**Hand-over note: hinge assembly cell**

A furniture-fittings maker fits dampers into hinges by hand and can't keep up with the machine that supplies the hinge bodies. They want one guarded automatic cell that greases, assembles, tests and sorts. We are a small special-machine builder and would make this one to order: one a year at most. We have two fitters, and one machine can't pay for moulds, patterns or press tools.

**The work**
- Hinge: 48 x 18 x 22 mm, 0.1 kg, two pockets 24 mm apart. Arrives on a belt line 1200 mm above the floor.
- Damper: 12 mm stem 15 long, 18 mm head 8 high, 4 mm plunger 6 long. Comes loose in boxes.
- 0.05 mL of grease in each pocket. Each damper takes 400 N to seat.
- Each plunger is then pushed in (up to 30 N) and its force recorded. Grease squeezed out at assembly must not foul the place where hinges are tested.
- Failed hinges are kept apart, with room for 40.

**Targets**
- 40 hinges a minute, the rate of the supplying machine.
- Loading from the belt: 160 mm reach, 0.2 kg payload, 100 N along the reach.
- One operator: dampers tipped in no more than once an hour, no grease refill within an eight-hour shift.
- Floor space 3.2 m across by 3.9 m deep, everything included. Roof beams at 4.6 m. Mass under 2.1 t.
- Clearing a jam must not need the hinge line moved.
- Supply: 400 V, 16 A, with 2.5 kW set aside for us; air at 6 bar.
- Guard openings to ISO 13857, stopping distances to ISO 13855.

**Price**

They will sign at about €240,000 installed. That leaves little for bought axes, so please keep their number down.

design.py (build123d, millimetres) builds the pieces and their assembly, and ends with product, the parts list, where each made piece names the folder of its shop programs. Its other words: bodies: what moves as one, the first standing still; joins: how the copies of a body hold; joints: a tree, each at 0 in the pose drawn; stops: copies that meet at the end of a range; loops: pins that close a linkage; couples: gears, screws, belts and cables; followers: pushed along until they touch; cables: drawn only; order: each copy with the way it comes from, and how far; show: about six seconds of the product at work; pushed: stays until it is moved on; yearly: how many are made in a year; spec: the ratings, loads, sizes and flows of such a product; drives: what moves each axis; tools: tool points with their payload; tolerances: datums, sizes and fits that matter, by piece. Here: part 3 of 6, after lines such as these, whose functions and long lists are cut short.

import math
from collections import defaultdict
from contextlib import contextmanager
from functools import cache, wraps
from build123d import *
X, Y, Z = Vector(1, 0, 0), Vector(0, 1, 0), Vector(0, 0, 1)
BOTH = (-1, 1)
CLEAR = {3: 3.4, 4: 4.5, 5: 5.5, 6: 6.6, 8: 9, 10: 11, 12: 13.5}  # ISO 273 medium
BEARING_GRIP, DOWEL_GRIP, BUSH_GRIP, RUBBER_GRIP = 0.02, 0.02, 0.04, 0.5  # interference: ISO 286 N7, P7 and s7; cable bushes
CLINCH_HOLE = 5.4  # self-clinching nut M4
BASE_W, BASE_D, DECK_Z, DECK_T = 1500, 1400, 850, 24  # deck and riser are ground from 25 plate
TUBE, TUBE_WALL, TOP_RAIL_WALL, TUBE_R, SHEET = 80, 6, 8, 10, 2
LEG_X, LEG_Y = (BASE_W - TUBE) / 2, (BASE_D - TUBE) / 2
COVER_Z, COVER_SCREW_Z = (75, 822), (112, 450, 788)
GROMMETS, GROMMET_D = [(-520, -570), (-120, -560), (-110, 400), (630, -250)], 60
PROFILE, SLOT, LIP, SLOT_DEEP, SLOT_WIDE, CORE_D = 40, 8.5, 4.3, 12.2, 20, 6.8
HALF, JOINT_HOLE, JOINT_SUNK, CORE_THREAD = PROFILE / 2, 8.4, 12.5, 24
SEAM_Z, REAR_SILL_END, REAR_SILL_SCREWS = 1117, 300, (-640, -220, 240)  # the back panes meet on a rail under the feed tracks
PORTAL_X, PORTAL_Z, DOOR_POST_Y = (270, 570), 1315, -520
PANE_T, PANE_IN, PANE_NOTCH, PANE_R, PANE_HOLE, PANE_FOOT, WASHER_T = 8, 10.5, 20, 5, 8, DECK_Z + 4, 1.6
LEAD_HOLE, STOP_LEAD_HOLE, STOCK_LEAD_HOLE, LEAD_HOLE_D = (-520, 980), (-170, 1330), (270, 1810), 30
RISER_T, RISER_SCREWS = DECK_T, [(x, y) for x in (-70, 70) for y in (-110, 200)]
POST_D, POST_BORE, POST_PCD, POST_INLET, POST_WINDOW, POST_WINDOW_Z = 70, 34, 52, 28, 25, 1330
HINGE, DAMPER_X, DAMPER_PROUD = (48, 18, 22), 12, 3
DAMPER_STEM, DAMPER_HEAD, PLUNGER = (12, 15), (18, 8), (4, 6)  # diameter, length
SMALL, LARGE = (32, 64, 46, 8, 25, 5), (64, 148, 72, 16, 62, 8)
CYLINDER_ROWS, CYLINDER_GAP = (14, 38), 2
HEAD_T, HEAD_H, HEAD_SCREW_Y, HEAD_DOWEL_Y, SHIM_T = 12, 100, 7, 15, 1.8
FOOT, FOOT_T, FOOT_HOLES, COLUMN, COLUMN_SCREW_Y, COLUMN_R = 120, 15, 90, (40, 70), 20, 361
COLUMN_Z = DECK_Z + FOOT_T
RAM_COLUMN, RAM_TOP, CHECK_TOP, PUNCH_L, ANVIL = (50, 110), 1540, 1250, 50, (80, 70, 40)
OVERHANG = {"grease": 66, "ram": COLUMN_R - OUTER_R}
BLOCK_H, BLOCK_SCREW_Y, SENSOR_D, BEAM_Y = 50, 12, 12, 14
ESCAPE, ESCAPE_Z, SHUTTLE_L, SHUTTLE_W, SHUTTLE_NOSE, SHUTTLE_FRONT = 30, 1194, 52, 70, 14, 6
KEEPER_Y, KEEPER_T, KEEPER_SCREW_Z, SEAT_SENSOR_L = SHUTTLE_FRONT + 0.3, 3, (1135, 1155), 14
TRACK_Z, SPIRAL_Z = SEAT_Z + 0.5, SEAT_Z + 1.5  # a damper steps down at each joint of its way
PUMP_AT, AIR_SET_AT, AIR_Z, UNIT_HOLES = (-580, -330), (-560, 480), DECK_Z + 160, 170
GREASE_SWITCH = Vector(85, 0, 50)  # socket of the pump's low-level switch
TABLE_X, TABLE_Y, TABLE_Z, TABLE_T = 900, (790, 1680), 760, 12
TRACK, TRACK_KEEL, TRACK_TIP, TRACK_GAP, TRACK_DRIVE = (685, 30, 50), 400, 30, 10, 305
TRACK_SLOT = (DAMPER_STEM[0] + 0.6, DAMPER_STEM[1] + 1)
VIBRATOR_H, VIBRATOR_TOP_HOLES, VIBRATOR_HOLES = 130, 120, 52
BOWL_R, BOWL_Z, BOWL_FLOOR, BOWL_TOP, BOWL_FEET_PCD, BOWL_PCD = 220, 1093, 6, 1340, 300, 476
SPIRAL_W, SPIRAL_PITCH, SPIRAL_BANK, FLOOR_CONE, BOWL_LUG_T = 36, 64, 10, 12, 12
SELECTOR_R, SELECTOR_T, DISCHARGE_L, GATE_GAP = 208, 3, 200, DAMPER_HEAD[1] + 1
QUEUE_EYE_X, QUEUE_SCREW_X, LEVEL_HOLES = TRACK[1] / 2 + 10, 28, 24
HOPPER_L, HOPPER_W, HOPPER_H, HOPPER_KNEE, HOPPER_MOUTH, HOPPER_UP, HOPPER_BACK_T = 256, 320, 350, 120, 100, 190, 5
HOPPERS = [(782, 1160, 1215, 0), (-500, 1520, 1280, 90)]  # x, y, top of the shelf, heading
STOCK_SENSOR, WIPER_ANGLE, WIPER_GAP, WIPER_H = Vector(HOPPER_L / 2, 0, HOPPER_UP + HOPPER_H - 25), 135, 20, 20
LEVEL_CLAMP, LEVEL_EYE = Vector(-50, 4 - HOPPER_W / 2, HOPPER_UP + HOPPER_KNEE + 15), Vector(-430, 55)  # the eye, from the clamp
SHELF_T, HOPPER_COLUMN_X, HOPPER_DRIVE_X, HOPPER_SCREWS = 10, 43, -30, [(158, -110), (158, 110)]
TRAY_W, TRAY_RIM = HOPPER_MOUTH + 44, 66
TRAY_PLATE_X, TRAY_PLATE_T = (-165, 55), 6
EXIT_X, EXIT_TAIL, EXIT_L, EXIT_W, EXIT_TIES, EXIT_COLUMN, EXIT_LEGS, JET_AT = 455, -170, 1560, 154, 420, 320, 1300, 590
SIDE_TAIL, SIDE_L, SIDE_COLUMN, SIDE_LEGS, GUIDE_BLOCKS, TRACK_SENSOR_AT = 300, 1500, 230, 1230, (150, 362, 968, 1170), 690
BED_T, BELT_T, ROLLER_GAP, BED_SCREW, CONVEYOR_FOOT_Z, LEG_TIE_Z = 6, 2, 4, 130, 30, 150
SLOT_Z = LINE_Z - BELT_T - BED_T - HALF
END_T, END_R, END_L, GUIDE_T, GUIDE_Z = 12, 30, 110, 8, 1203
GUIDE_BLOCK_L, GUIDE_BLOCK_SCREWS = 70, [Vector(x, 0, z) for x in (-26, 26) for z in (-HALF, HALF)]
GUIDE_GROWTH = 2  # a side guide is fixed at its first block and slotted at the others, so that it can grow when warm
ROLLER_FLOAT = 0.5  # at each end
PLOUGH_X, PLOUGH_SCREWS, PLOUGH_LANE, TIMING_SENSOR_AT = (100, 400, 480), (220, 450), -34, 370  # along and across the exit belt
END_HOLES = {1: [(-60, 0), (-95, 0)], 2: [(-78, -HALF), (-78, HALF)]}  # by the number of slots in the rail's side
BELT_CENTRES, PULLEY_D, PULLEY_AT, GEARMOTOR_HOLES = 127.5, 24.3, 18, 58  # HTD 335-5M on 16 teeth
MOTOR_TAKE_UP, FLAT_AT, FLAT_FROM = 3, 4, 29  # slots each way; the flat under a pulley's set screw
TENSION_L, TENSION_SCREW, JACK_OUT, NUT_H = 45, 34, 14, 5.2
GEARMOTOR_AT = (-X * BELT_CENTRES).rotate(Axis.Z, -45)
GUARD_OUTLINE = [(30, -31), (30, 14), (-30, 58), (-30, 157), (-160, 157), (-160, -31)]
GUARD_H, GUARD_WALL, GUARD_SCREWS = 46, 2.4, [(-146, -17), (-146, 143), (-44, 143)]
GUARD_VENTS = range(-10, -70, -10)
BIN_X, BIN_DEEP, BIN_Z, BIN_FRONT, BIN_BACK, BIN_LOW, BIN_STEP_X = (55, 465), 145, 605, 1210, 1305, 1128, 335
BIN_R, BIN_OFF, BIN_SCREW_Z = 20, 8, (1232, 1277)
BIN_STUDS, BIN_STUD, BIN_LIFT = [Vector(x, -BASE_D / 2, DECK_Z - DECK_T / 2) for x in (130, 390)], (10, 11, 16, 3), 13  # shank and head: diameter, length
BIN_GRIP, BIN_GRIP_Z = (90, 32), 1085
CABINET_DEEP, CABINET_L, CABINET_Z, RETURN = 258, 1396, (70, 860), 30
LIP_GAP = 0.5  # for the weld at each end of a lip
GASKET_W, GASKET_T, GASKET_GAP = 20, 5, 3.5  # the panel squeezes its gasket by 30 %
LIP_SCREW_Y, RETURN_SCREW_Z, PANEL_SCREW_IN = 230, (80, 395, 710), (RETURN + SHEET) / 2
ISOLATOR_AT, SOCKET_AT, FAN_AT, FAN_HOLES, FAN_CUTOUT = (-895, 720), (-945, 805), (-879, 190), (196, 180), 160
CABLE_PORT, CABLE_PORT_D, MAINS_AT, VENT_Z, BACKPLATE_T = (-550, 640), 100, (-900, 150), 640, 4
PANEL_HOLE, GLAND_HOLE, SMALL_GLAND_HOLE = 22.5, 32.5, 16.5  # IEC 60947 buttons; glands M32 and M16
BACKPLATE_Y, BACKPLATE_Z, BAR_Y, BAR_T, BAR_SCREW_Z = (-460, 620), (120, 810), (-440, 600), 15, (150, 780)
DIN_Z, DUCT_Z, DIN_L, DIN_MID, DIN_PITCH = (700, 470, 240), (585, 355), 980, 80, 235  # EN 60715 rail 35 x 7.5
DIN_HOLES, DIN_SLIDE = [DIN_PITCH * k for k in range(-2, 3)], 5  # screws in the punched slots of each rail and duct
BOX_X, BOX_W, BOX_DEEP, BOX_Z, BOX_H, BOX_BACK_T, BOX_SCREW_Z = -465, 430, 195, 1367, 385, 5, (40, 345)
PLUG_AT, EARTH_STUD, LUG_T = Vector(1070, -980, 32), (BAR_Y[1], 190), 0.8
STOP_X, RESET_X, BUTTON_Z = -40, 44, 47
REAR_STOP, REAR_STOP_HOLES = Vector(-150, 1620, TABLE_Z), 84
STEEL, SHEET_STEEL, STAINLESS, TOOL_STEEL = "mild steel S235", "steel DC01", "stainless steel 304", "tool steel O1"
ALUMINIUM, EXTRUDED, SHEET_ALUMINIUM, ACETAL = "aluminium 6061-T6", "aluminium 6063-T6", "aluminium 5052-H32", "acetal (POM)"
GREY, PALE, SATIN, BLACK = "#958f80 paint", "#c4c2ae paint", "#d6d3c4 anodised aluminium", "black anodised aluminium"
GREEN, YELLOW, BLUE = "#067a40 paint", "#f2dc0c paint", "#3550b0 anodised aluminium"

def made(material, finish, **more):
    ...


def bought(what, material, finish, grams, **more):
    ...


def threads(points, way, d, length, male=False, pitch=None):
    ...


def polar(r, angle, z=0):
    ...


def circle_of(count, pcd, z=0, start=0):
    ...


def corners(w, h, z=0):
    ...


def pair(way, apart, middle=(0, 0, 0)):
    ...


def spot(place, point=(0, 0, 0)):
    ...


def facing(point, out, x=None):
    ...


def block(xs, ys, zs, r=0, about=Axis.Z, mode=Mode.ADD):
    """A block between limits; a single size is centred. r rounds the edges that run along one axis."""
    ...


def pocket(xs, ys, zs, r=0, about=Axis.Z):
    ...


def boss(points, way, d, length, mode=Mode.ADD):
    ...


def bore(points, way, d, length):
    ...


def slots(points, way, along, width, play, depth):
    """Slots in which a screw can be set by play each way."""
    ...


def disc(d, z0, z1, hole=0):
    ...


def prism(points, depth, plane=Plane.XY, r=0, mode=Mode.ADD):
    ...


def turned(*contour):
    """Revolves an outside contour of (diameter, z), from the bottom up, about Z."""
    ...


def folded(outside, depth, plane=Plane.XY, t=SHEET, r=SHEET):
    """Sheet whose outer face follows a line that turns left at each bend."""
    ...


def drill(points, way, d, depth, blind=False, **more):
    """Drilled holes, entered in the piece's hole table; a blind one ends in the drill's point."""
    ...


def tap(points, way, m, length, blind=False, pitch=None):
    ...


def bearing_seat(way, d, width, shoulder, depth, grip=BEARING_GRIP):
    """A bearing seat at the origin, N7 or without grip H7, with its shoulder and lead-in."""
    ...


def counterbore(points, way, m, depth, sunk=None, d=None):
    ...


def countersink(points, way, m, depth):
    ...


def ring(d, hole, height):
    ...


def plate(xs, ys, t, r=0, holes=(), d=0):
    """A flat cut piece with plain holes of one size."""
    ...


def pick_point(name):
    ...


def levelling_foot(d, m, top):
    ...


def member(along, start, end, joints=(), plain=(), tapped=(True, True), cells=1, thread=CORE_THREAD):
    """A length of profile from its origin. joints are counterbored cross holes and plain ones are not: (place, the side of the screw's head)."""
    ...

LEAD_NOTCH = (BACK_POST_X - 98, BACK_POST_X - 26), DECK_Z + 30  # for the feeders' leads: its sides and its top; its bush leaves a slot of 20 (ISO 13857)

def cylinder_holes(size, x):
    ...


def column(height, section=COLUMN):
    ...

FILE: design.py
ESCAPE_COLUMN_H, TRACK_COLUMN_H = ESCAPE_Z - SMALL[0] / 2 - COLUMN_Z, TRACK_Z - TRACK[2] - VIBRATOR_H - SHIM_T - COLUMN_Z


@made(ALUMINIUM, SATIN)
def make_escapement_column():
    with BuildPart() as part:
        column(ESCAPE_COLUMN_H)
        tap(corners(CYLINDER_ROWS[1] - CYLINDER_ROWS[0], 2 * SMALL[4], ESCAPE_COLUMN_H), -Z, 5, 11, blind=True)
        tap([(0, COLUMN[1] / 2, z - COLUMN_Z) for z in KEEPER_SCREW_Z], -Y, 5, 11, blind=True)
    return part.part


@made(ALUMINIUM, SATIN)
def make_track_column():
    with BuildPart() as part:
        column(TRACK_COLUMN_H)
        tap(pair(Y, VIBRATOR_HOLES, Z * TRACK_COLUMN_H), -Z, 6, 16, blind=True)
    return part.part


@made(STEEL, "blackened steel")
def make_track_shim():  # ground to suit: it sets the step from the track down to the shuttle
    return plate(*COLUMN, SHIM_T, 2, pair(Y, VIBRATOR_HOLES), CLEAR[6])


@made(ALUMINIUM, SATIN)
def make_conveyor_column():
    with BuildPart() as part:
        column(SLOT_Z + HALF - COLUMN_Z)
        drill(pair(Y, 2 * COLUMN_SCREW_Y, (COLUMN[0] / 2, 0, SLOT_Z - COLUMN_Z)), -X, CLEAR[6], COLUMN[0])
    return part.part


def outrigger(name, size):
    """Between a column and its cylinder, which lies against x = 0."""
    deep, blind = OVERHANG[name] - size[0] / 2, size == SMALL
    with BuildPart() as part:
        block((-deep, 0), size[1], (0, BLOCK_H))
        tap(cylinder_holes(size, 0), -X, size[5], 15 if blind else deep, blind)
        tap(pair(Y, 2 * BLOCK_SCREW_Y, (-deep, 0, BLOCK_H / 2)), X, 8, 22 if blind else deep, blind)
    return part.part


@made(ALUMINIUM, BLACK)
def make_grease_outrigger():
    return outrigger("grease", SMALL)


@made(ALUMINIUM, SATIN)
def make_ram_outrigger():
    return outrigger("ram", LARGE)


@made("alloy steel 42CrMo4", "blackened steel")
def make_anvil():
    with BuildPart() as anvil:
        block((-ANVIL[0], 0), ANVIL[1], ANVIL[2])
        tap(pair(Y, 2 * COLUMN_SCREW_Y), -X, 8, 22, blind=True)
    return anvil.part


@bought("laser sensor M12 x 1 with background suppression, 24 V", "brass", "chrome", 35, threads=threads([(0, 0, 0)], Z, SENSOR_D, 70, True, 1))
def make_part_sensor():
    with BuildPart() as sensor:
        turned((SENSOR_D - 1, 0), (SENSOR_D, 0.5), (SENSOR_D, 70), (9, 70), (9, 82))
    return sensor.part


@bought("precision air regulator G1/8 with gauge", "aluminium", "white paint", 320)
def make_ram_regulator():
    with BuildPart() as regulator:
        block(44, 96, (0, 6), 5)
        block(50, 54, (6, 56), 6)
        disc(34, 56, 76)
        boss([(25, 0, 32)], X, 40, 16)
        bore(pair(Y, 80), Z, CLEAR[6], 6)
    return regulator.part


@bought("air-driven grease pump 20:1 with 4 kg reservoir, regulator and 24 V low-level switch", "steel", "#d8ccc8 paint", 11000)
def make_grease_pump():
    with BuildPart() as pump:
        block(150, UNIT_HOLES + 26, (0, 10), 14)
        turned((140, 10), (140, 380), (150, 380), (150, 400), (40, 410), (40, 540), (84, 550), (84, 680), (60, 700), (24, 700), (24, 730))
        boss([(0, 0, 470)], X, 24, 60)
        boss([(40, 0, 470)], -Y, 50, 30)
        boss([(0, 0, 620)], Y, 20, 60)
        boss([GREASE_SWITCH], -X, 18, 20)
        bore(pair(Y, UNIT_HOLES), Z, CLEAR[8], 10)
    return pump.part


@bought("air set G1/2: filter, regulator, 24 V dump valve, pressure switch", "aluminium", "#c9c6bc paint", 1900)
def make_air_set():
    with BuildPart() as unit:
        block(80, UNIT_HOLES + 26, (0, 10), 6)
        block((-40, -32), 140, (10, 190))
        block((-32, 30), 140, (130, 190), 5)
        boss([(0, -35, 40)], Z, 46, 200)
        boss([(0, 40, 190)], Z, 34, 45)
        boss([(30, -35, 160)], X, 42, 18)
        bore(pair(Y, UNIT_HOLES), Z, CLEAR[8], 10)
    return unit.part


@bought("bulkhead air coupling M22 x 1.5 for 12 mm tube, with lockable shut-off sleeve", "brass", "brass", 160, threads=threads([(0, 0, 0)], -Z, 22, 22, True, 1.5))
def make_air_inlet():
    with BuildPart() as inlet:
        turned((22, -22), (22, 0), (32, 0), (32, 34), (13, 34), (13, 54), (11, 56))
        bore([(0, 0, -22)], Z, 8, 78)
    return inlet.part


@bought("lock nut M22 x 1.5", "brass", "brass", 18, threads=threads([(0, 0, 0)], Z, 22, 7, pitch=1.5))
def make_inlet_nut():
    return hex_nut(30, 22, 7)


# ---------------------------------------------------------------- feeders

@made(ALUMINIUM, "#6a665c hard anodised aluminium")
def make_feed_track():
    """The dampers hang in the slot by their heads. The 100 Hz drive stands under its centre of mass; it rings at 250 Hz sideways and 350 Hz upright."""
    length, width, deep = TRACK
    with BuildPart() as track:
        prism([(0, 0), (0, -deep), (TRACK_KEEL, -deep), (length, -TRACK_TIP), (length, 0)], width, Plane.XZ.offset(-width / 2))
        pocket((0, TRACK[0]), TRACK_SLOT[0], (-TRACK_SLOT[1], 0))
        counterbore(pair(X, VIBRATOR_TOP_HOLES, (TRACK_DRIVE, 0, -TRACK_SLOT[1])), -Z, 5, TRACK[2] - TRACK_SLOT[1])
    return track.part


@bought("linear vibrator 230 V 40 VA", "steel", "#b5ab84 paint", 5200, threads=threads(pair(X, VIBRATOR_TOP_HOLES, Z * VIBRATOR_H), -Z, 5, 12))
def make_linear_vibrator():
    with BuildPart() as drive:
        block(200, 70, (0, 20), 4)
        block(170, 30, (VIBRATOR_H - 18, VIBRATOR_H))
        for x in (-92, 62):  # leaf spring packs
            prism([(x, 18), (x + 6, 18), (x + 26, VIBRATOR_H - 4), (x + 20, VIBRATOR_H - 4)], 28, Plane.XZ.offset(-14))
        block((-45, 25), 36, (20, 85), 5)  # coil
        block((27, 39), 28, (45, VIBRATOR_H - 18))  # armature
        bore(pair(Y, VIBRATOR_HOLES), Z, CLEAR[6], 20)
        bore(pair(X, VIBRATOR_TOP_HOLES, Z * VIBRATOR_H), -Z, 5, 12)
    return drive.part


BOWL_DRIVE_H = BOWL_Z - TABLE_Z
BOWL_SCREWS = circle_of(4, BOWL_PCD, BOWL_DRIVE_H, 45)
BOWL_THREADS = threads(circle_of(3, BOWL_FEET_PCD, 0, 30), Z, 10, 16) + threads(BOWL_SCREWS, -Z, 10, 25)


def bowl_drive(hand):
    with BuildPart() as drive:
        boss(circle_of(3, BOWL_FEET_PCD, 0, 30), Z, 50, 40)  # rubber feet
        disc(360, 40, 120)
        disc(120, 120, BOWL_DRIVE_H - 27)  # coil
        disc(340, BOWL_DRIVE_H - 25, BOWL_DRIVE_H)
        with Locations(Z * BOWL_DRIVE_H), PolarLocations(0, 2, 45, 180):  # cross arms that hold the bowl by the lugs at its foot
            Box(BOWL_PCD + 36, 50, 25, align=(Align.CENTER, Align.CENTER, Align.MAX))
        with Locations((0, 0, (BOWL_DRIVE_H + 95) / 2)), PolarLocations(135, 3):  # leaf spring packs
            Box(50, 10, BOWL_DRIVE_H - 120, rotation=(hand * 18, 0, 0))
        bore(circle_of(3, BOWL_FEET_PCD, 0, 30), Z, 10, 16)
        bore(BOWL_SCREWS, -Z, 10, 25)
    return drive.part


@bought("bowl vibrator 360, anticlockwise, 230 V 400 VA", "cast iron", GREY, 62000, threads=BOWL_THREADS)
def make_right_bowl_drive():
    return bowl_drive(1)


@bought("bowl vibrator 360, clockwise, 230 V 400 VA", "cast iron", GREY, 62000, threads=BOWL_THREADS)
def make_left_bowl_drive():
    return bowl_drive(-1)


BOWL = "feeder bowl 440, {}, tooled and tuned for the damper by its maker, 60 a minute"

@bought(BOWL.format("anticlockwise"), "stainless steel", "stainless steel", 12000)
def make_right_bowl():
    """The coned floor sheds the dampers onto a helix that is banked to the wall. A wiper sweeps off the stacked ones and a scallop drops those that lie across.
    On the last, level quarter their stems swing into a slot; a slanted gate passes only a hanging head and its plunger, and turns all else back into the bowl."""
    wall, top = BOWL_R - SHEET, SPIRAL_Z - BOWL_Z
    apex, bank = BOWL_FLOOR + wall * math.tan(math.radians(FLOOR_CONE)), SPIRAL_W * math.tan(math.radians(SPIRAL_BANK))
    foot = top + 0.5 - 2 * SPIRAL_PITCH
    with BuildPart() as turn:
        with BuildLine():
            Helix(SPIRAL_PITCH, SPIRAL_PITCH / 2, wall)
        with BuildSketch(Plane.XZ):
            Polygon((wall + 1, 0), (wall - SPIRAL_W, bank), (wall - SPIRAL_W, bank - SELECTOR_T), (wall + 1, -SELECTOR_T), align=None)
        sweep(is_frenet=True)
    with BuildPart() as selector:
        disc(2 * wall + 1, top - SELECTOR_T, top, 2 * (wall - SPIRAL_W + 1))
        block((-BOWL_R, 0), (0, BOWL_R), (0, top), mode=Mode.INTERSECT)
        block((-1, 3), (wall - SPIRAL_W + 2, wall - 20), (top - SELECTOR_T, top + 3))
        block((-SELECTOR_R - TRACK[1] / 2, TRACK[1] / 2 - SELECTOR_R), (-DISCHARGE_L, 0), (top - TRACK_SLOT[1] - SELECTOR_T, top))
        with BuildSketch(Plane.XY.offset(top)):
            Circle(SELECTOR_R + TRACK_SLOT[0] / 2)
            Circle(SELECTOR_R - TRACK_SLOT[0] / 2, mode=Mode.SUBTRACT)
            Polygon((-4, 0), (-4, BOWL_R), (-BOWL_R, BOWL_R), (-BOWL_R, 0), align=None, mode=Mode.INTERSECT)
            with Locations((-SELECTOR_R, -DISCHARGE_L / 2)):
                Rectangle(TRACK_SLOT[0], DISCHARGE_L)
        extrude(amount=-TRACK_SLOT[1], mode=Mode.SUBTRACT)
    blade = [(wall + 1, 0), (wall + 1, 4), (wall - 42, 47), (wall - 42, 43)]
    with BuildPart() as gate:
        prism(blade, WIPER_H)
        bore([(0, 0, 0)], Z, 2 * SELECTOR_R + PLUNGER[0] + 2, PLUNGER[1])  # the plunger's way
        with BuildSketch():
            Polygon(*blade, align=None)
            Circle(SELECTOR_R - PLUNGER[0] / 2 - 1, mode=Mode.INTERSECT)
        extrude(amount=PLUNGER[1])
    with BuildPart() as bowl:
        with BuildSketch(Plane.XZ):
            Polygon((0, apex), (0, apex - 3), (170, 13), (170, 0), (BOWL_R, 0), (BOWL_R, BOWL_TOP - BOWL_Z), (wall, BOWL_TOP - BOWL_Z), (wall, BOWL_FLOOR + 1), align=None)
        revolve(axis=Axis.Z)
        with Locations(*[Pos(0, 0, foot + k * SPIRAL_PITCH / 2) * Rot(0, 0, 90 + 180 * k) for k in range(4)]):
            add(turn.part)
        bore([polar(wall - 55, 40, top - 20)], Z, 80, 30)  # scallop
        prism(blade, WIPER_H, Plane(Rot(0, 0, 90 - WIPER_ANGLE) * Pos(0, 0, top - SPIRAL_PITCH * WIPER_ANGLE / 360 + WIPER_GAP + 3)))
        add(selector.part)
        with Locations(Pos(0, 0, top + GATE_GAP) * Rot(0, 0, 160)):
            add(gate.part)
        with PolarLocations(BOWL_PCD / 2, 4, 45):
            Box(38, 36, BOWL_LUG_T, align=(Align.CENTER, Align.CENTER, Align.MIN))
        bore(circle_of(4, BOWL_PCD, start=45), Z, CLEAR[10], BOWL_LUG_T)
        pocket((-SELECTOR_R - 11, 11 - SELECTOR_R), (-DISCHARGE_L, 0), (top, top + 18))  # window in the wall
        pocket((-SELECTOR_R - TRACK_SLOT[0] / 2, TRACK_SLOT[0] / 2 - SELECTOR_R), (-DISCHARGE_L, 0), (top - TRACK_SLOT[1], top))
    return bowl.part


@bought(BOWL.format("clockwise"), "stainless steel", "stainless steel", 12000)
def make_left_bowl():
    with BuildPart() as bowl:
        mirror(make_right_bowl(), Plane.YZ)
    return bowl.part


def hopper_column(shelf_z):
    height = shelf_z - SHELF_T - TABLE_Z - FOOT_T
    with BuildPart() as part:
        column(height)
        tap(pair(Y, 2 * COLUMN_SCREW_Y, Z * height), -Z, 8, 18, blind=True)
    return part.part


@made(ALUMINIUM, SATIN)
def make_right_hopper_column():
    return hopper_column(HOPPERS[0][2])


@made(ALUMINIUM, SATIN)
def make_left_hopper_column():
    return hopper_column(HOPPERS[1][2])


@made(STEEL, PALE)
def make_hopper_shelf():
    with BuildPart() as shelf:
        block((-135, 178), HOPPER_W - 50, (-SHELF_T, 0), 10)
        countersink(pair(X, 2 * COLUMN_SCREW_Y, X * HOPPER_COLUMN_X), -Z, 8, SHELF_T)
        tap(pair(Y, VIBRATOR_HOLES, X * HOPPER_DRIVE_X) + HOPPER_SCREWS, -Z, 6, SHELF_T)
    return shelf.part


@made(STAINLESS, "stainless steel")
def make_hopper_side():
    with BuildPart() as side:
        folded([(HOPPER_MOUTH / 2, 0), (HOPPER_W / 2 - 4, HOPPER_KNEE), (HOPPER_W / 2 - 4, HOPPER_H)], HOPPER_L, Plane.YZ.offset(-HOPPER_L / 2))
        bore([p.rotate(Axis.Z, 180) for p in pair(X, LEVEL_HOLES, LEVEL_CLAMP - Z * HOPPER_UP)], -Y, CLEAR[5], SHEET)
    return side.part


@made(STAINLESS, "stainless steel")
def make_hopper_front():
    edge = [(HOPPER_MOUTH / 2 + 4, 0), (HOPPER_W / 2, HOPPER_KNEE), (HOPPER_W / 2, HOPPER_H)]
    with BuildPart() as front:
        prism(edge + [(-y, z) for y, z in edge[::-1]], SHEET, r=2)
    return front.part


@made(STAINLESS, "stainless steel")
def make_hopper_back():
    with BuildPart() as back:
        folded([(HOPPER_L / 2, HOPPER_UP + HOPPER_H), (HOPPER_L / 2, 0), (HOPPER_L / 2 + 48, 0)], HOPPER_W, Plane.XZ.offset(-HOPPER_W / 2), HOPPER_BACK_T, 5)
        bore(HOPPER_SCREWS, Z, CLEAR[6], HOPPER_BACK_T)
        tap([STOCK_SENSOR], X, 5, HOPPER_BACK_T)
    return back.part


@made(STAINLESS, "stainless steel")
def make_hopper_tray():
    half, wall = TRAY_W / 2, TRAY_RIM - TRAY_PLATE_T
    with BuildPart() as tray:
        folded([(-half, wall), (-half, 0), (half, 0), (half, wall)], 564, Plane.YZ.offset(-440))  # its lip lies inside the bowl's helix
        bore(pair(X, VIBRATOR_TOP_HOLES, X * HOPPER_DRIVE_X), Z, CLEAR[5], SHEET)
    return tray.part


@made(STAINLESS, "stainless steel")
def make_tray_plate():  # welded under the tray along both bends, it carries the vibrator's throw out to the walls
    with BuildPart() as bolster:
        block(TRAY_PLATE_X, TRAY_W - 4 * SHEET, (0, TRAY_PLATE_T), 6)
        drill(pair(X, VIBRATOR_TOP_HOLES, (HOPPER_DRIVE_X, 0, TRAY_PLATE_T)), -Z, CLEAR[5], TRAY_PLATE_T)
    return bolster.part


@bought("infrared low-stock sensor, 24 V", "ABS", "yellow plastic", 30)
def make_stock_sensor():  # looks down at the hopper's mouth
    with BuildPart() as sensor:
        block((-20, 0), 30, (-35, 10), 3)
        bore([(-10, 0, -35)], Z, 12, 1)
        bore([(0, 0, 0)], -X, CLEAR[5], 20)
    return sensor.part


LEVEL_SENSOR, LEVEL_ARM, LEVEL_ARM_D = "bowl level sensor on an arm with clamp, 24 V", Vector(0, -13, -20), 12


@bought(LEVEL_SENSOR, "aluminium", "#d8c020 paint", 70, threads=threads(pair(X, LEVEL_HOLES), -Y, 5, 12))
def make_level_clamp():
    with BuildPart() as clamp:
        block(40, (-26, 0), (-34, 10), 4, Axis.Y)
        block((-80, 50), (-22, -4), (-34, -10), 3, Axis.X)
        bore([LEVEL_ARM - X * 80], X, LEVEL_ARM_D, 130)
        bore(pair(X, LEVEL_HOLES), -Y, 5, 12)
    return clamp.part


@bought(LEVEL_SENSOR, "aluminium", "#55555c anodised aluminium", 150)
def make_level_sensor():  # runs the hopper only while the bowl's floor is bare
    with BuildPart() as sensor:
        with BuildLine(Plane.XY.offset(LEVEL_ARM.Z)):
            FilletPolyline((60, LEVEL_ARM.Y), (-120, LEVEL_ARM.Y), LEVEL_EYE, radius=40)
        with BuildSketch(Plane(LEVEL_ARM + X * 60, z_dir=X)):
            Circle(LEVEL_ARM_D / 2)
        sweep()
        boss([LEVEL_EYE], -Z, 24, 70)
    return sensor.part


QUEUE_SENSOR_H = TRACK_Z + DAMPER_HEAD[1] + 6 - SEAM_Z - PROFILE


@bought("photoelectric track-full sensor on a foot, 24 V", "ABS", "black plastic", 40)
def make_queue_sensor():  # sees the dampers' heads: a full track rests its bowl, an empty one halts the dial
    with BuildPart() as sensor:
        block((0, 40), 24, (0, 6))
        block((0, 14), 24, (0, QUEUE_SENSOR_H))
        bore([(0, 0, QUEUE_SENSOR_H - 10)], X, 8, 1)
        bore([X * QUEUE_SCREW_X], Z, CLEAR[6], 6)
    return sensor.part


CONTROLLER_SCREWS = [Z * 124, Z * 154]


@bought("vibrator controller, six channels, with sensor inputs and bus link, 230 V 6 A", "aluminium", "black paint", 2400)
def make_feeder_controller():
    with BuildPart() as controller:
        block((-6, 0), 40, (-111, 165), 4, Axis.X)
        block((-116, -6), (-72, 18), 222, 6)
        boss([(-60, -72, z) for z in range(-75, 76, 30)], -Y, 16, 10)
        bore(CONTROLLER_SCREWS, -X, CLEAR[6], 6)
    return controller.part


# ---------------------------------------------------------------- conveyors and bin

def roller_r(cells):
    return HALF * cells + BED_T


def frame_span(length, cells):
    return roller_r(cells) + ROLLER_GAP, length - roller_r(cells) - ROLLER_GAP


def rail_lines(width):
    return sorted({s * (width / 2 - HALF) for s in BOTH})


def bed_screws(length, width):
    return [Vector(x, y) for x in (BED_SCREW, length / 2, length - BED_SCREW) for y in rail_lines(width)]


@made(EXTRUDED, SATIN)
def make_exit_rail():
    start, end = frame_span(EXIT_L, 1)
    return member(X, start, end, [(x, Y) for x in (EXIT_TIES, EXIT_L - EXIT_TIES)], tapped=(False, False))


@made(EXTRUDED, SATIN)
def make_exit_tie():
    return member(Y, 0, EXIT_W - 2 * PROFILE)


@made(EXTRUDED, SATIN)
def make_side_rail():
    return member(X, *frame_span(SIDE_L, 2), tapped=(False, False), cells=2)


@made(EXTRUDED, SATIN)
def make_conveyor_leg():
    return member(Z, CONVEYOR_FOOT_Z, SLOT_Z + HALF, [(LEG_TIE_Z, Y)], [(SLOT_Z, Y, CLEAR[6])], (True, False))


@made(EXTRUDED, SATIN)
def make_exit_leg_tie():
    return member(Y, 0, EXIT_W)


@made(EXTRUDED, SATIN)
def make_side_leg_tie():
    return member(Y, 0, PROFILE, tapped=(True, False))


@bought("bolt-down foot M8 x 26, base 70, 200 kg", "steel", "zinc steel", 300, threads=threads([(0, 0, 24)], Z, 8, 26, True))
def make_conveyor_foot():
    with BuildPart() as foot:
        add(levelling_foot(70, 8, 50))
        bore(pair(X, 54), Z, CLEAR[6], 16)  # the floor anchors belong to the site and are left out
    return foot.part


def bed(length, width, cells):
    """Of the same metal as its rails, so that both grow alike."""
    with BuildPart() as part:
        block(frame_span(length, cells), width, (-BED_T, 0))
        countersink(bed_screws(length, width), -Z, 6, BED_T)
    return part.part


@made(ALUMINIUM, SATIN)
def make_exit_bed():
    return bed(EXIT_L, EXIT_W, 1)


@made(ALUMINIUM, BLACK)
def make_side_bed():
    return bed(SIDE_L, PROFILE, 2)


def roller(width, cells, driven):
    """Crowned, with a journal for bearing 6001 at each end."""
    d, face = 2 * roller_r(cells), width / 2
    half = [(d, face / 2), (d - 0.6, face - 1), (16, face - 1), (16, face), (12.01, face), (12.01, face + 8.5), (11, face + 9)]
    stub = [(9.98, face + 9), (9.98, face + 40), (9, face + 40.5)] if driven else []
    with BuildPart() as part:
        turned(*[(size, -z) for size, z in half[::-1]], *half, *stub)
        if driven:
            pocket((FLAT_AT, d), d, (face + FLAT_FROM, face + d))
    return part.part


@made("aluminium 7075-T6", "aluminium")
def make_exit_drive_roller():
    return roller(EXIT_W, 1, True)


@made("aluminium 7075-T6", "aluminium")
def make_exit_tail_roller():
    return roller(EXIT_W, 1, False)


@made("aluminium 7075-T6", "aluminium")
def make_side_drive_roller():
    return roller(PROFILE, 2, True)


@made("aluminium 7075-T6", "aluminium")
def make_side_tail_roller():
    return roller(PROFILE, 2, False)


def belt(centres, d, thick, width):
    with BuildPart() as part:
        with BuildSketch():
            SlotCenterPoint((centres / 2, 0), (centres, 0), d + 2 * thick)
            SlotCenterPoint((centres / 2, 0), (centres, 0), d, mode=Mode.SUBTRACT)
        extrude(amount=width / 2, both=True)
    return part.part


@bought("endless PU conveyor belt 150 x 2", "rubber", "white plastic", 1150)
def make_exit_belt():
    return belt(EXIT_L, 2 * roller_r(1), BELT_T, EXIT_W - 4)


@bought("endless PU conveyor belt 36 x 2, low-friction face for queuing", "rubber", "black rubber", 280)
def make_side_belt():
    return belt(SIDE_L, 2 * roller_r(2), BELT_T, PROFILE - 4)


@bought("timing belt HTD 335-5M-9", "rubber", "black rubber", 12)
def make_timing_belt():
    return belt(BELT_CENTRES, PULLEY_D, 1.7, 9)


@bought("timing pulley HTD 5M, 16 teeth, bore 10", "aluminium", "aluminium", 22, threads=threads([(11, 0, 17)], -X, 4, 6))
def make_pulley():
    with BuildPart() as pulley:
        turned((29, 0), (29, 1), (PULLEY_D, 1), (PULLEY_D, 11), (29, 11), (29, 12), (22, 12), (22, 22))
        bore([(0, 0, 0)], Z, 10, 22)
        bore([(0, 0, 17)], X, 4, 12)
    return pulley.part


def roller_end():
    """The standing outer ring of bearing 6001 slides in its seat, which leaves the roller end float; the holes suit either rail."""
    bearing_seat(Z, 28, 8 + ROLLER_FLOAT, 24, END_T, grip=0)
    drill(END_HOLES[1] + END_HOLES[2], Z, CLEAR[6], END_T)


@made(ALUMINIUM, SATIN)
def make_end_plate():
    with BuildPart() as end:
        block((-END_L, 0), 2 * END_R, (0, END_T))
        disc(2 * END_R, 0, END_T)
        roller_end()
    return end.part


@made(ALUMINIUM, YELLOW)
def make_nose_plate():
    with BuildPart() as end:
        block((-END_L, END_R), 2 * END_R, (0, END_T))
        fillet(end.edges().filter_by(Axis.Z).group_by(Axis.X)[-1], 14)
        roller_end()
    return end.part


@made(ALUMINIUM, SATIN)
def make_tension_block():  # its jack screw pushes a roller's plate along the slot, to tension and track the belt
    with BuildPart() as jack:
        block((-TENSION_L, 0), 20, (0, END_T))
        drill([(-TENSION_SCREW, 0, END_T)], -Z, CLEAR[6], END_T)
        tap([(0, 0, END_T / 2)], -X, 6, 20, blind=True)
    return jack.part


GEARMOTOR_SCREWS = corners(GEARMOTOR_HOLES, GEARMOTOR_HOLES)


@made(ALUMINIUM, YELLOW)
def make_drive_plate():
    with BuildPart() as drive:
        prism(GUARD_OUTLINE, END_T, r=14)
        roller_end()
        drill([GEARMOTOR_AT], Z, 24, END_T)
        slots([GEARMOTOR_AT + p for p in GEARMOTOR_SCREWS], Z, GEARMOTOR_AT, CLEAR[5], MOTOR_TAKE_UP, END_T)
        tap(GUARD_SCREWS, Z, 5, END_T)
    return drive.part


@made("PETG", "#f2dc0c plastic")
def make_belt_guard():
    with BuildPart() as guard:
        prism(GUARD_OUTLINE, GUARD_H, r=14)
        chamfer(guard.faces().sort_by(Axis.Z)[-1].edges(), 4)
        offset(amount=-GUARD_WALL, openings=guard.faces().sort_by(Axis.Z)[0], kind=Kind.INTERSECTION)
        boss(GUARD_SCREWS, Z, 12, GUARD_H - 1)
        bore(GUARD_SCREWS, Z, 5.8, GUARD_H)
        slots([(x, GUARD_OUTLINE[0][1], 16) for x in GUARD_VENTS], Y, Z, 4, 8, GUARD_WALL)
    return guard.part


GEARMOTOR = "gear motor 70 mm, 25 W 230 V, 18:1, 72 rpm"


@bought(GEARMOTOR, "aluminium", "black paint", 1700, threads=threads(GEARMOTOR_SCREWS, -Z, 5, 12))
def make_belt_motor():
    with BuildPart() as motor:
        turned((60, -175), (70, -168), (70, -50))
        block(72, 72, (-50, 0), 6)
        bore([(0, 0, 0)], -Z, 10.06, 30)
        bore([(0, 0, -9.9)], -Z, 41, 10.2)
        bore(GEARMOTOR_SCREWS, -Z, 5, 12)
    return motor.part


@bought(GEARMOTOR, "steel", "steel", 130)
def make_belt_motor_shaft():
    with BuildPart() as shaft:
        turned((9.98, -29), (9.98, -20), (40, -20), (40, -10), (9.98, -10), (9.98, 40), (9, 40.5))
        pocket((FLAT_AT, 10), 10, (FLAT_FROM, 41))
    return shaft.part


@made(ALUMINIUM, SATIN)
def make_guide_block():
    top = GUIDE_Z - SLOT_Z + HALF
    with BuildPart() as guide:
        block(GUIDE_BLOCK_L, (0, END_T), (-36, top))
        drill(GUIDE_BLOCK_SCREWS, Y, CLEAR[6], END_T)
        tap([(0, END_T / 2, top)], -Z, 6, 14, blind=True)
        for s in BOTH:
            tap([(-s * GUIDE_BLOCK_L / 2, END_T / 2, 0)], X * s, 5, 12, blind=True)
    return guide.part


@made(ACETAL, "white plastic")
def make_side_guide():
    """Its hooked end stops the first hinge at the pick point."""
    stop, lane, edge = pick_point("load").X - SIDE_TAIL - HINGE[0] / 2, HINGE[1] / 2 + 0.5, HALF + END_T + 4
    with BuildPart() as guide:
        prism([(stop - 15, 1), (stop, 1), (stop, lane), (SIDE_L - 160, lane), (SIDE_L - 60, HALF), (SIDE_L - 60, edge), (stop - 15, edge)], GUIDE_T, Plane.XY.offset(-GUIDE_T / 2))
        first, *others = [(x, HALF + END_T / 2, GUIDE_T / 2) for x in GUIDE_BLOCKS]
        drill([first], -Z, CLEAR[6], GUIDE_T)
        slots(others, -Z, X, CLEAR[6], GUIDE_GROWTH, GUIDE_T)
    return guide.part


PLOUGH_HOLES = [Vector(x, -(EXIT_W + END_T) / 2) for x in PLOUGH_SCREWS]


@made(ACETAL, "white plastic")
def make_exit_plough():
    """Turns each hinge lengthwise, so that it leaves by a gate too small for a hand."""
    (start, knee, end), edge = PLOUGH_X, -EXIT_W / 2
    with BuildPart() as plough:
        prism([(start, edge - END_T), (end, edge - END_T), (end, PLOUGH_LANE), (knee, PLOUGH_LANE), (start, edge)], GUIDE_T, r=3)
        drill([p + Z * GUIDE_T for p in PLOUGH_HOLES], -Z, CLEAR[5], GUIDE_T)
    return plough.part


@made(ALUMINIUM, SATIN)
def make_plough_bar():
    top = GUIDE_Z - SLOT_Z
    with BuildPart() as bar:
        block((PLOUGH_SCREWS[0] - HALF, PLOUGH_SCREWS[1] + HALF), (-END_T, 0), (top - 50, top))
        drill([(x, 0, 0) for x in PLOUGH_SCREWS], -Y, CLEAR[6], END_T)
        tap([(x, -END_T / 2, top) for x in PLOUGH_SCREWS], -Z, 5, 12, blind=True)
    return bar.part


@bought("knob screw M6 x 20, 32 across", "PA6", "black plastic", 16, threads=threads([(0, 0, 0)], -Z, 6, 20, True))
def make_knob_screw():
    with BuildPart() as knob:
        turned((5, -20), (6, -19.5), (6, 0), (14, 0), (14, 6), (32, 9), (32, 18), (26, 21))
        bore(circle_of(6, 36), Z, 9, 21)
    return knob.part


@bought("track-full sensor with amplifier, 24 V", "ABS", "#1c6a2c plastic", 110)
def make_track_sensor():
    with BuildPart() as sensor:
        block(56, (0, END_T), (-42, 48), 4, Axis.Y)
        block(56, (END_T, 30), (30, 48))
        block(56, (18, 30), (48, 70))
        bore(pair(Z, PROFILE), Y, CLEAR[6], END_T)
    return sensor.part


@bought("reject air jet with 24 V valve", "PA6", "#2a78d0 plastic", 120)
def make_reject_jet():
    with BuildPart() as jet:
        block(44, (0, END_T), (-14, 20))
        block(60, (0, 34), (14, 50), 8, Axis.Y)
        bore([(0, 0, 39)], Y, 3, 34)
        bore([(0, 0, 0)], Y, CLEAR[6], END_T)
    return jet.part


@bought("photoelectric counting sensor, 24 V", "ABS", "black plastic", 30)
def make_belt_sensor():
    with BuildPart() as sensor:
        block(26, (0, END_T), (-12, 52), 3, Axis.Y)
        bore([(0, 0, 40)], Y, 10, 1)
        bore([(0, 0, 0)], Y, CLEAR[6], END_T)
    return sensor.part


@bought("photoelectric sensor that times the reject jet, 24 V", "ABS", "yellow plastic", 50)
def make_timing_sensor():
    with BuildPart() as sensor:
        block(26, (0, END_T), (-12, 34), 3, Axis.Y)
        block((-46, 0), (0, 44), (22, 48), 3, Axis.Y)
        bore([(-23, 0, 40)], Y, 10, 1)
        bore([(0, 0, 0)], Y, CLEAR[6], END_T)
    return sensor.part


@made(SHEET_ALUMINIUM, GREEN)
def make_bin_wall():
    with BuildPart() as wall:
        folded([(BIN_X[0], 0), (BIN_X[0], -BIN_DEEP), (BIN_X[1], -BIN_DEEP), (BIN_X[1], 0)], BIN_BACK - BIN_Z, r=BIN_R)
        front, back = BIN_FRONT - BIN_Z, BIN_BACK - BIN_Z
        prism([(-BIN_DEEP, front), (45 - BIN_DEEP, front), (-55, back), (-BIN_DEEP, back)], BIN_X[1], Plane.YZ, mode=Mode.SUBTRACT)
        pocket((BIN_STEP_X, BIN_X[1]), (-BIN_DEEP, 0), (BIN_LOW - BIN_Z, back))
        slots([(BIN_X[0], (BIN_R - BIN_DEEP) / 2, BIN_GRIP_Z - BIN_Z)], X, Y, BIN_GRIP[1], (BIN_GRIP[0] - BIN_GRIP[1]) / 2, SHEET)
    return wall.part


@made(SHEET_ALUMINIUM, GREEN)
def make_bin_back():
    low, top = BIN_LOW - BIN_Z, BIN_BACK - BIN_Z
    with BuildPart() as back:
        prism([(BIN_X[0], 0), (BIN_X[1], 0), (BIN_X[1], low), (BIN_STEP_X, low), (BIN_STEP_X, top - 25), (BIN_STEP_X - 30, top),
               (250, top), (215, top - 65), (165, top), (BIN_X[0], top)], SHEET)
        bore([(PORTAL_X[0], z - BIN_Z) for z in BIN_SCREW_Z], Z, CLEAR[6], SHEET)
        slots([((BIN_STEP_X + BIN_X[1]) / 2, BIN_GRIP_Z - BIN_Z)], Z, X, BIN_GRIP[1], (BIN_GRIP[0] - BIN_GRIP[1]) / 2, SHEET)
        eyes = [Vector(p.X, p.Z - BIN_Z - BIN_LIFT - 0.5) for p in BIN_STUDS]  # keyholes
        bore(eyes, Z, BIN_STUD[2] + 2, SHEET)
        slots([p + Y * (BIN_LIFT / 2) for p in eyes], Z, Y, BIN_STUD[0] + 1, BIN_LIFT / 2, SHEET)
    return back.part


@made(SHEET_ALUMINIUM, GREEN)
def make_bin_floor():
    with BuildPart() as floor:
        block(BIN_X, (-BIN_DEEP, SHEET), (-SHEET, 0))
        fillet(floor.edges().filter_by(Axis.Z).group_by(Axis.Y)[0], BIN_R + SHEET)
    return floor.part


@made(SHEET_ALUMINIUM, GREEN)
def make_bin_hanger():
    return plate(36, (DECK_Z + 10 - BIN_Z, BIN_BACK - 10 - BIN_Z), BIN_OFF, 3, [(0, z - BIN_Z) for z in BIN_SCREW_Z], 8)


@made("steel C45", "blackened steel")
def make_bin_stud():
    d, length, head, thick = BIN_STUD
    with BuildPart() as stud:
        turned((d - 0.6, 0), (d, 0.3), (d, length), (head, length), (head, length + thick))
        drill([(0, 0, 0)], Z, 6.2, length + thick)
    return stud.part


@bought("self-adhesive rubber buffer 20 x 6", "rubber", "black rubber", 2)
def make_bin_buffer():
    return ring(20, 0, BIN_OFF - SHEET)


# ---------------------------------------------------------------- controls

CABINET = Pos(-BASE_W / 2, 0, CABINET_Z[0])
CABINET_H = CABINET_Z[1] - CABINET_Z[0]
PANEL_AT = Pos(-CABINET_DEEP - GASKET_GAP, 0)
RETURN_SCREWS = [Vector(0, s * (CABINET_L / 2 - PANEL_SCREW_IN), z) for s in BOTH for z in RETURN_SCREW_Z]
LIP_SCREWS = {s: pair(Y, 2 * LIP_SCREW_Y, Z * (CABINET_H / 2 + s * (CABINET_H / 2 - PANEL_SCREW_IN))) for s in BOTH}
PANEL_SCREWS = RETURN_SCREWS + LIP_SCREWS[-1] + LIP_SCREWS[1]
BOX_SCREWS = [(s * (BOX_W / 2 - 18), z) for s in BOTH for z in BOX_SCREW_Z]
BOX_GLAND, SIDE_GLAND = Vector(LEAD_HOLE[0] - BOX_X, -60), Vector(BOX_W / 2, -130, BUTTON_Z)
SERVICE_PORT = Vector(BOX_W / 2, -150, 300)
SUPPLY_SOCKET = Vector(MAINS_AT[0], CABINET_L / 2, MAINS_AT[1] + 150)


def on_cabinet_front(at):
    return facing((at[0] + BASE_W / 2, -CABINET_L / 2, at[1] - CABINET_Z[0]), -Y, X)


VENTS = {"Filter fan": on_cabinet_front(FAN_AT), "Outlet filter": facing((FAN_AT[0] + BASE_W / 2, CABINET_L / 2, VENT_Z - CABINET_Z[0]), Y, -X)}
PANEL_EARTH = facing((0, 620, 320), X, -Y)


@made(SHEET_STEEL, GREY)
def make_cabinet_shell():
    half = CABINET_L / 2
    with BuildPart() as shell:
        folded([(-CABINET_DEEP, RETURN - half), (-CABINET_DEEP, -half), (0, -half), (0, half), (-CABINET_DEEP, half), (-CABINET_DEEP, half - RETURN)],
               CABINET_H - 2 * SHEET, Plane.XY.offset(SHEET))
        bore([(0, s * LEG_Y, z - CABINET_Z[0]) for s in BOTH for z in COVER_SCREW_Z], -X, CLEAR[6], SHEET)
        bore([(0, CABLE_PORT[0], CABLE_PORT[1] - CABINET_Z[0])], -X, CABLE_PORT_D, SHEET)
        bore([spot(on_cabinet_front(at)) for at in (ISOLATOR_AT, SOCKET_AT)], Y, PANEL_HOLE, SHEET)
        bore([spot(on_cabinet_front(MAINS_AT)) + Y * CABINET_L], -Y, GLAND_HOLE, SHEET)
        for vent in map(Plane, VENTS.values()):
            with BuildSketch(vent):
                RectangleRounded(FAN_CUTOUT, FAN_CUTOUT, 3)
            extrude(amount=-SHEET, mode=Mode.SUBTRACT)
            drill([vent.from_local_coords(p) for p in corners(*FAN_HOLES)], -vent.z_dir, CLINCH_HOLE, SHEET)
        drill([p - X * CABINET_DEEP for p in RETURN_SCREWS], X, CLINCH_HOLE, SHEET)
        bore([SUPPLY_SOCKET - CABINET.position], -Y, SMALL_GLAND_HOLE, SHEET)
    return shell.part


@made(SHEET_STEEL, GREY)
def make_cabinet_lid():
    return plate((-CABINET_DEEP, 0), CABINET_L, SHEET, 2 * SHEET)


@made(SHEET_ALUMINIUM, GREY)
def make_cabinet_panel():  # lifts off, since a door of this length would swing far into the aisle
    with BuildPart() as panel:
        folded([(18, CABINET_H + 5), (-SHEET, CABINET_H + 5), (-SHEET, -5), (18, -5)], CABINET_L, Plane.XZ.offset(-CABINET_L / 2), r=3)
        drill([p - X * SHEET for p in PANEL_SCREWS], X, CLEAR[4], SHEET)
        drill([spot(PANEL_EARTH)], -X, 5, SHEET)
    return panel.part


@made(SHEET_STEEL, GREY)
def make_cabinet_lip():  # carries the gasket's seat on along the lids
    with BuildPart() as lip:
        block(CABINET_L - 2 * (RETURN + LIP_GAP), RETURN - SHEET, (0, SHEET))
        drill(pair(X, 2 * LIP_SCREW_Y), Z, CLINCH_HOLE, SHEET)
    return lip.part


@bought("self-adhesive EPDM foam gasket strip 20 x 5", "foam", "black rubber", 67)
def make_cabinet_gasket():  # the panel's screws pass through it
    wide, high = CABINET_L - 2 * RETURN + 4, CABINET_H - 2 * RETURN + 4
    with BuildPart() as gasket:
        block(wide + 2 * GASKET_W, high + 2 * GASKET_W, (0, GASKET_T))
        pocket(wide, high, (0, GASKET_T))
        bore([(p.Y, p.Z - CABINET_H / 2, 0) for p in PANEL_SCREWS], Z, 6, GASKET_T)
    return gasket.part


@bought("panel lock nut M22 x 1.5", "steel", "zinc steel", 10, threads=threads([(0, 0, 0)], -Z, 22, 7, pitch=1.5))
def make_panel_nut():
    return gland_nut(22)


@made(STEEL, GREY)
def make_backplate_bar():
    with BuildPart() as bar:
        block((-BAR_T, 0), 20, (0, BACKPLATE_Z[1] - BACKPLATE_Z[0]))
        tap([(-BAR_T, 0, z - BACKPLATE_Z[0]) for z in BAR_SCREW_Z], X, 6, BAR_T)
        tap([(-BAR_T, 0, EARTH_STUD[1] - BACKPLATE_Z[0])], X, 5, BAR_T)
    return bar.part


@made("galvanised steel DX51D", "zinc steel")
def make_backplate():
    with BuildPart() as back:
        block(BACKPLATE_Y, BACKPLATE_Z, (0, BACKPLATE_T), 4)
        bore([(y, z) for y in BAR_Y for z in BAR_SCREW_Z], Z, CLEAR[6], BACKPLATE_T)
        tap([(DIN_MID + x, z) for z in DIN_Z + DUCT_Z for x in DIN_HOLES], Z, 4, BACKPLATE_T)
        bore([EARTH_STUD], Z, CLEAR[5], BACKPLATE_T)
    return back.part


@bought("DIN rail 35 x 7.5, EN 60715", "steel", "zinc steel", 330)
def make_din_rail():
    with BuildPart() as rail:
        block(DIN_L, 27, (0, 7.5))
        block(DIN_L, 35, (6.5, 7.5))
        pocket(DIN_L, 25, (1, 8))
        slots([X * x for x in DIN_HOLES], Z, X, CLEAR[4], DIN_SLIDE, 1)
    return rail.part


@bought("serrated lock washer M5, DIN 6798 A", "steel", "zinc steel", 0.3)
def make_lock_washer():
    return ring(10, 5.3, LUG_T)


@bought("earth ring lug M5 for 6 mm2, DIN 46234", "copper", "tin", 1.8)
def make_earth_lug():
    with BuildPart() as lug:
        block((-5, 12), 10, (0, LUG_T), 4)
        boss([(9, 0, 3)], X, 6, 9)
        bore([(0, 0, 0)], Z, 5.3, LUG_T)
    return lug.part


@bought("wiring duct 40 x 60", "PVC", "grey plastic", 380)
def make_wiring_duct():
    with BuildPart() as duct:
        block(DIN_L, 40, (0, 60))
        pocket(DIN_L, 37, (1, 60))
        slots([X * x for x in DIN_HOLES], Z, X, CLEAR[4], DIN_SLIDE, 1)
    return duct.part


def din_device(width, height, deep, poles):
    """Clips on the rail, whose face is z = 0; a row of terminals on each shoulder."""
    with BuildPart() as device:
        block(width, height, (-5, deep - 20))
        block(width, height - 40, (0, deep), 3, Axis.X)
        pocket(width, 35.1, (-1.05, 0))
        pocket(width, 34, (-5, 0))
        bore([(width * ((k + 0.5) / poles - 0.5), s * (height / 2 - 10), deep - 20) for k in range(poles) for s in BOTH], -Z, 6, 4)
    return device.part


# device: rail, place along it, width, height, depth, poles
DEVICES = {"Main breaker": (0, -300, 54, 90, 72, 3), "Branch breakers": (0, -190, 108, 90, 72, 6), "Contactor": (0, -60, 45, 80, 90, 3),
           "Inverter": (0, 160, 72, 150, 140, 4), "Servo amplifier": (0, 300, 56, 160, 140, 4), "Power supply": (1, -290, 62, 124, 118, 4),
           "Safety relay": (1, -170, 45, 100, 114, 4), "Controller": (1, 60, 240, 100, 80, 12), "Terminal row": (2, 0, 440, 60, 45, 22),
           "Feeder breaker": (0, 65, 36, 90, 72, 2), "Braking resistor": (0, 420, 44, 150, 100, 2), "Belt starter": (1, 240, 45, 100, 114, 3)}
TWINS = ("Contactor", "Belt starter")


@bought("circuit breaker, three poles, C16", "PA6", "white plastic", 360)
def make_main_breaker():
    return din_device(*DEVICES["Main breaker"][2:])


@bought("circuit breakers on a busbar: C10 three poles, C6, and B6 with 30 mA earth leakage trip", "PA6", "white plastic", 720)
def make_branch_breakers():
    return din_device(*DEVICES["Branch breakers"][2:])


@bought("contactor 12 A 400 V, coil 24 V", "PA6", "dark grey plastic", 350)
def make_contactor():
    return din_device(*DEVICES["Contactor"][2:])


@bought("circuit breaker, two poles, C6", "PA6", "white plastic", 240)
def make_feeder_breaker():
    return din_device(*DEVICES["Feeder breaker"][2:])


@bought("solid-state motor starter 230 V with DC brake and overload trip set to 0.3 A, input 24 V", "PA6", "dark grey plastic", 250)
def make_belt_starter():
    return din_device(*DEVICES["Belt starter"][2:])


@bought("braking resistor 400 ohm 60 W in a touch-safe rail housing", "PA6", "dark grey plastic", 400)
def make_braking_resistor():
    return din_device(*DEVICES["Braking resistor"][2:])


@bought("inverter 0.37 kW 400 V 1.5 A with safe torque off, brake output and chopper", "PA6", "dark grey plastic", 1000)
def make_inverter():
    return din_device(*DEVICES["Inverter"][2:])


@bought("servo amplifier 400 W 230 V, 8 A peak, with quick-stop input, safe torque off, torque limit and brake output", "PA6", "black plastic", 1000)
def make_servo_amplifier():
    return din_device(*DEVICES["Servo amplifier"][2:])


@bought("rail power supply 230 V to 24 V 10 A", "PA6", "aluminium", 900)
def make_power_supply():
    return din_device(*DEVICES["Power supply"][2:])


@bought("safety relay, two channels, 24 V, with instant contacts and two delayed by 0.1 s", "PA6", "yellow plastic", 250)
def make_safety_relay():
    return din_device(*DEVICES["Safety relay"][2:])


@bought("PLC 24 V with Ethernet, bus master and relay outputs", "PA6", "#3a4450 plastic", 900)
def make_controller():
    return din_device(*DEVICES["Controller"][2:])


@bought("terminal blocks 2.5 mm2, 800 V 24 A, with earth and fuse terminals", "PA6", "orange plastic", 600)
def make_terminal_row():
    return din_device(*DEVICES["Terminal row"][2:])


NECK, NECK_NUT = threads([(0, 0, 0)], -Z, 22, 14, True, 1.5), threads([(0, 0, 0)], -Z, 22, 14, pitch=1.5)  # IEC 60947 panel hole 22


def behind_panel(width, height, deep):
    with BuildPart() as part:
        block(width, height, (-deep, 0), 3)
        bore([(0, 0, 0)], -Z, 22, 14)
    return part.part


ISOLATOR, SOCKET = "rotary isolator switch, lockable, three poles, 25 A 400 V", "angled service socket 230 V 16 A with lid"

STOP_BUTTON, RESET_BUTTON = "emergency stop, mushroom head 40, twist release, two NC contacts", "raised reset button, momentary, one NO contact"


@bought(ISOLATOR, "PA6", "#26241c plastic", 90, threads=NECK)
def make_isolator_handle():
    with BuildPart() as handle:
        disc(22, -14, 0)
        block(76, 76, (0, 8), 8)
        disc(62, 8, 24)
        block((-55, 40), 18, (24, 50), 6)
    return handle.part


@bought(ISOLATOR, "PA6", "dark grey plastic", 180, threads=NECK_NUT)
def make_isolator_switch():
    return behind_panel(56, 66, 64)


@bought(SOCKET, "PA6", "white plastic", 170, threads=NECK)
def make_service_socket():
    with BuildPart() as socket:
        disc(22, -14, 0)
        block(64, 70, (0, 22), 6)
        boss([(0, 0, 12)], Z.rotate(Axis.X, 20), 52, 110)
    return socket.part


@bought(SOCKET, "PA6", "dark grey plastic", 35, threads=NECK_NUT)
def make_socket_terminals():
    return behind_panel(36, 42, 45)


@bought(STOP_BUTTON, "PA6", "dark grey plastic", 35, threads=NECK_NUT)
def make_stop_contacts():
    return behind_panel(30, 42, 45)


@bought(RESET_BUTTON, "PA6", "dark grey plastic", 25, threads=NECK_NUT)
def make_reset_contact():
    return behind_panel(30, 36, 45)


@bought(STOP_BUTTON, "PA6", "#d8401c plastic", 45, threads=NECK)
def make_stop_button():
    with BuildPart() as button:
        turned((22, -14), (22, 0), (29.5, 0), (29.5, 11), (24, 11), (24, 20), (40, 22), (40, 33), (30, 39))
    return button.part


@bought("emergency stop in its own box, twist release, two NC contacts", "PA6", "yellow plastic", 190)
def make_rear_stop():  # at the feeders
    with BuildPart() as box:
        block(100, 40, (0, 4), 5)
        block(68, 68, (0, 55), 6)
        turned((24, 55), (24, 70), (40, 72), (40, 83), (30, 89))
        bore(pair(X, REAR_STOP_HOLES), Z, CLEAR[5], 4)
    return box.part


@bought("legend disc 70 for a stop button", "PA6", "yellow plastic", 5)
def make_stop_disc():
    return ring(70, PANEL_HOLE, 1)


@bought(RESET_BUTTON, "PA6", "black plastic", 25, threads=NECK)
def make_reset_button():
    with BuildPart() as button:
        turned((22, -14), (22, 0), (30, 0), (30, 11), (23, 11), (23, 17), (21, 18))
    return button.part


@bought("mains plug IEC 60309, five poles, 400 V 16 A", "PA6", "#b02820 plastic", 190)
def make_mains_plug():
    with BuildPart() as plug:
        turned((34, 0), (40, 25), (2 * PLUG_AT.Z, 45), (2 * PLUG_AT.Z, 100), (56, 100), (56, 137))
        bore([(0, 0, 102)], Z, 50, 35)
        boss(circle_of(5, 26.5, 102), Z, 5, 34)
    return plug.part


def louvre(deep):
    with BuildPart() as vent:
        block(226, 204, (0, 8), 5)
        block(FAN_CUTOUT - 2, FAN_CUTOUT - 2, (-deep, 0), 4)
        bore([(0, 0, 2)], -Z, FAN_CUTOUT - 12, deep + 2)
        for y in range(-72, 73, 12):
            pocket(170, (y - 2, y + 2), (1, 8))
        bore(corners(*FAN_HOLES), Z, CLEAR[4], 8)
    return vent.part


@bought("filter fan 24 V 6 W", "ABS", "#bdb5ac plastic", 700)
def make_filter_fan():
    return louvre(60)


@bought("outlet filter with louvres, 160 cut-out", "ABS", "#bdb5ac plastic", 300)
def make_outlet_filter():
    return louvre(18)


def cable_gland(m, grip):
    with BuildPart() as gland:
        turned((m, -15), (m, 0), (m + 6, 0), (m + 6, 14), (m - 2, 18))
        prism(circle_of(6, 1.25 * m + 6), 6)
        bore([(0, 0, -15)], Z, grip, 33)
    return gland.part


def gland_nut(m):
    with BuildPart() as nut:
        prism(circle_of(6, 1.25 * m + 6), -7)
        bore([(0, 0, 0)], -Z, m, 7)
    return nut.part


@bought("cable gland M32, long thread", "PA6", "grey plastic", 30, threads=threads([(0, 0, 0)], -Z, 32, 15, True, 1.5))
def make_gland():  # the rubber insert, with two holes under the screen box, is drawn open
    return cable_gland(32, 21.5)


@bought("cable gland M16, long thread", "PA6", "grey plastic", 10, threads=threads([(0, 0, 0)], -Z, 16, 15, True, 1.5))
def make_small_gland():
    return cable_gland(16, 7.5)


@bought("panel socket M12, four poles, in an M16 body, 24 V 2 A", "brass", "chrome", 20, threads=threads([(0, 0, 0)], -Z, 16, 15, True, 1.5))
def make_supply_socket():  # a volt-free contact that halts the machine which supplies the hinges
    with BuildPart() as socket:
        turned((16, -15), (16, 0), (15, 0), (15, 16))
        prism(circle_of(6, 22), 4)
        bore([(0, 0, 16)], -Z, 12, 10)
    return socket.part


@bought("Ethernet service port with cap, for a 22 hole", "PA6", "#6c6e60 plastic", 30, threads=NECK)
def make_service_port():
    with BuildPart() as port:
        turned((22, -14), (22, 0), (50, 0), (50, 4), (40, 4), (40, 14), (36, 16))
    return port.part


@bought("lock nut M32 x 1.5", "PA6", "grey plastic", 6, threads=threads([(0, 0, 0)], -Z, 32, 7, pitch=1.5))
def make_gland_nut():
    return gland_nut(32)


@bought("lock nut M16 x 1.5", "PA6", "grey plastic", 2, threads=threads([(0, 0, 0)], -Z, 16, 7, pitch=1.5))
def make_small_gland_nut():
    return gland_nut(16)


def grommet(hole, grip):
    with BuildPart() as part:
        turned((hole - 2, -grip - 4), (hole + RUBBER_GRIP, -grip - 2), (hole + RUBBER_GRIP, 0), (hole + 10, 0), (hole + 8, 3))
        bore([(0, 0, 3)], -Z, hole - 6, grip + 7)
    return part.part


@bought("cable bush for a 60 hole", "rubber", "black rubber", 22)
def make_deck_grommet():
    return grommet(GROMMET_D, DECK_T)


@bought("cable bush for a 100 hole", "rubber", "black rubber", 16)
def make_cabinet_grommet():
    return grommet(CABLE_PORT_D, SHEET)


@bought("cable bush for a 30 hole", "rubber", "grey rubber", 5)
def make_pane_grommet():
    return grommet(LEAD_HOLE_D, PANE_T)


@bought("grooved slide-in cable bush for a notch 72 x 26", "rubber", "grey rubber", 14)
def make_notch_grommet():  # its inner flange stands on the deck
    (left, right), top = LEAD_NOTCH
    flange, wall = PANE_FOOT - DECK_Z, 3
    with BuildPart() as part:
        for grow, zs in ((0, (0, PANE_T)), (flange, (-wall, 0)), (flange, (PANE_T, PANE_T + wall)), (-wall, (-wall, PANE_T + wall))):
            block((left - grow, right + grow), (PANE_FOOT - grow, top + grow), zs, PANE_R + grow, mode=Mode.SUBTRACT if grow < 0 else Mode.ADD)
    return part.part


@bought("long cable bush for a 28 hole", "rubber", "black rubber", 16)
def make_riser_grommet():
    return grommet(POST_INLET, DECK_T + RISER_T)


@bought("cable bush for a 25 hole", "rubber", "black rubber", 7)
def make_post_grommet():
    return grommet(POST_WINDOW, (POST_D - POST_BORE) / 2 + 3)
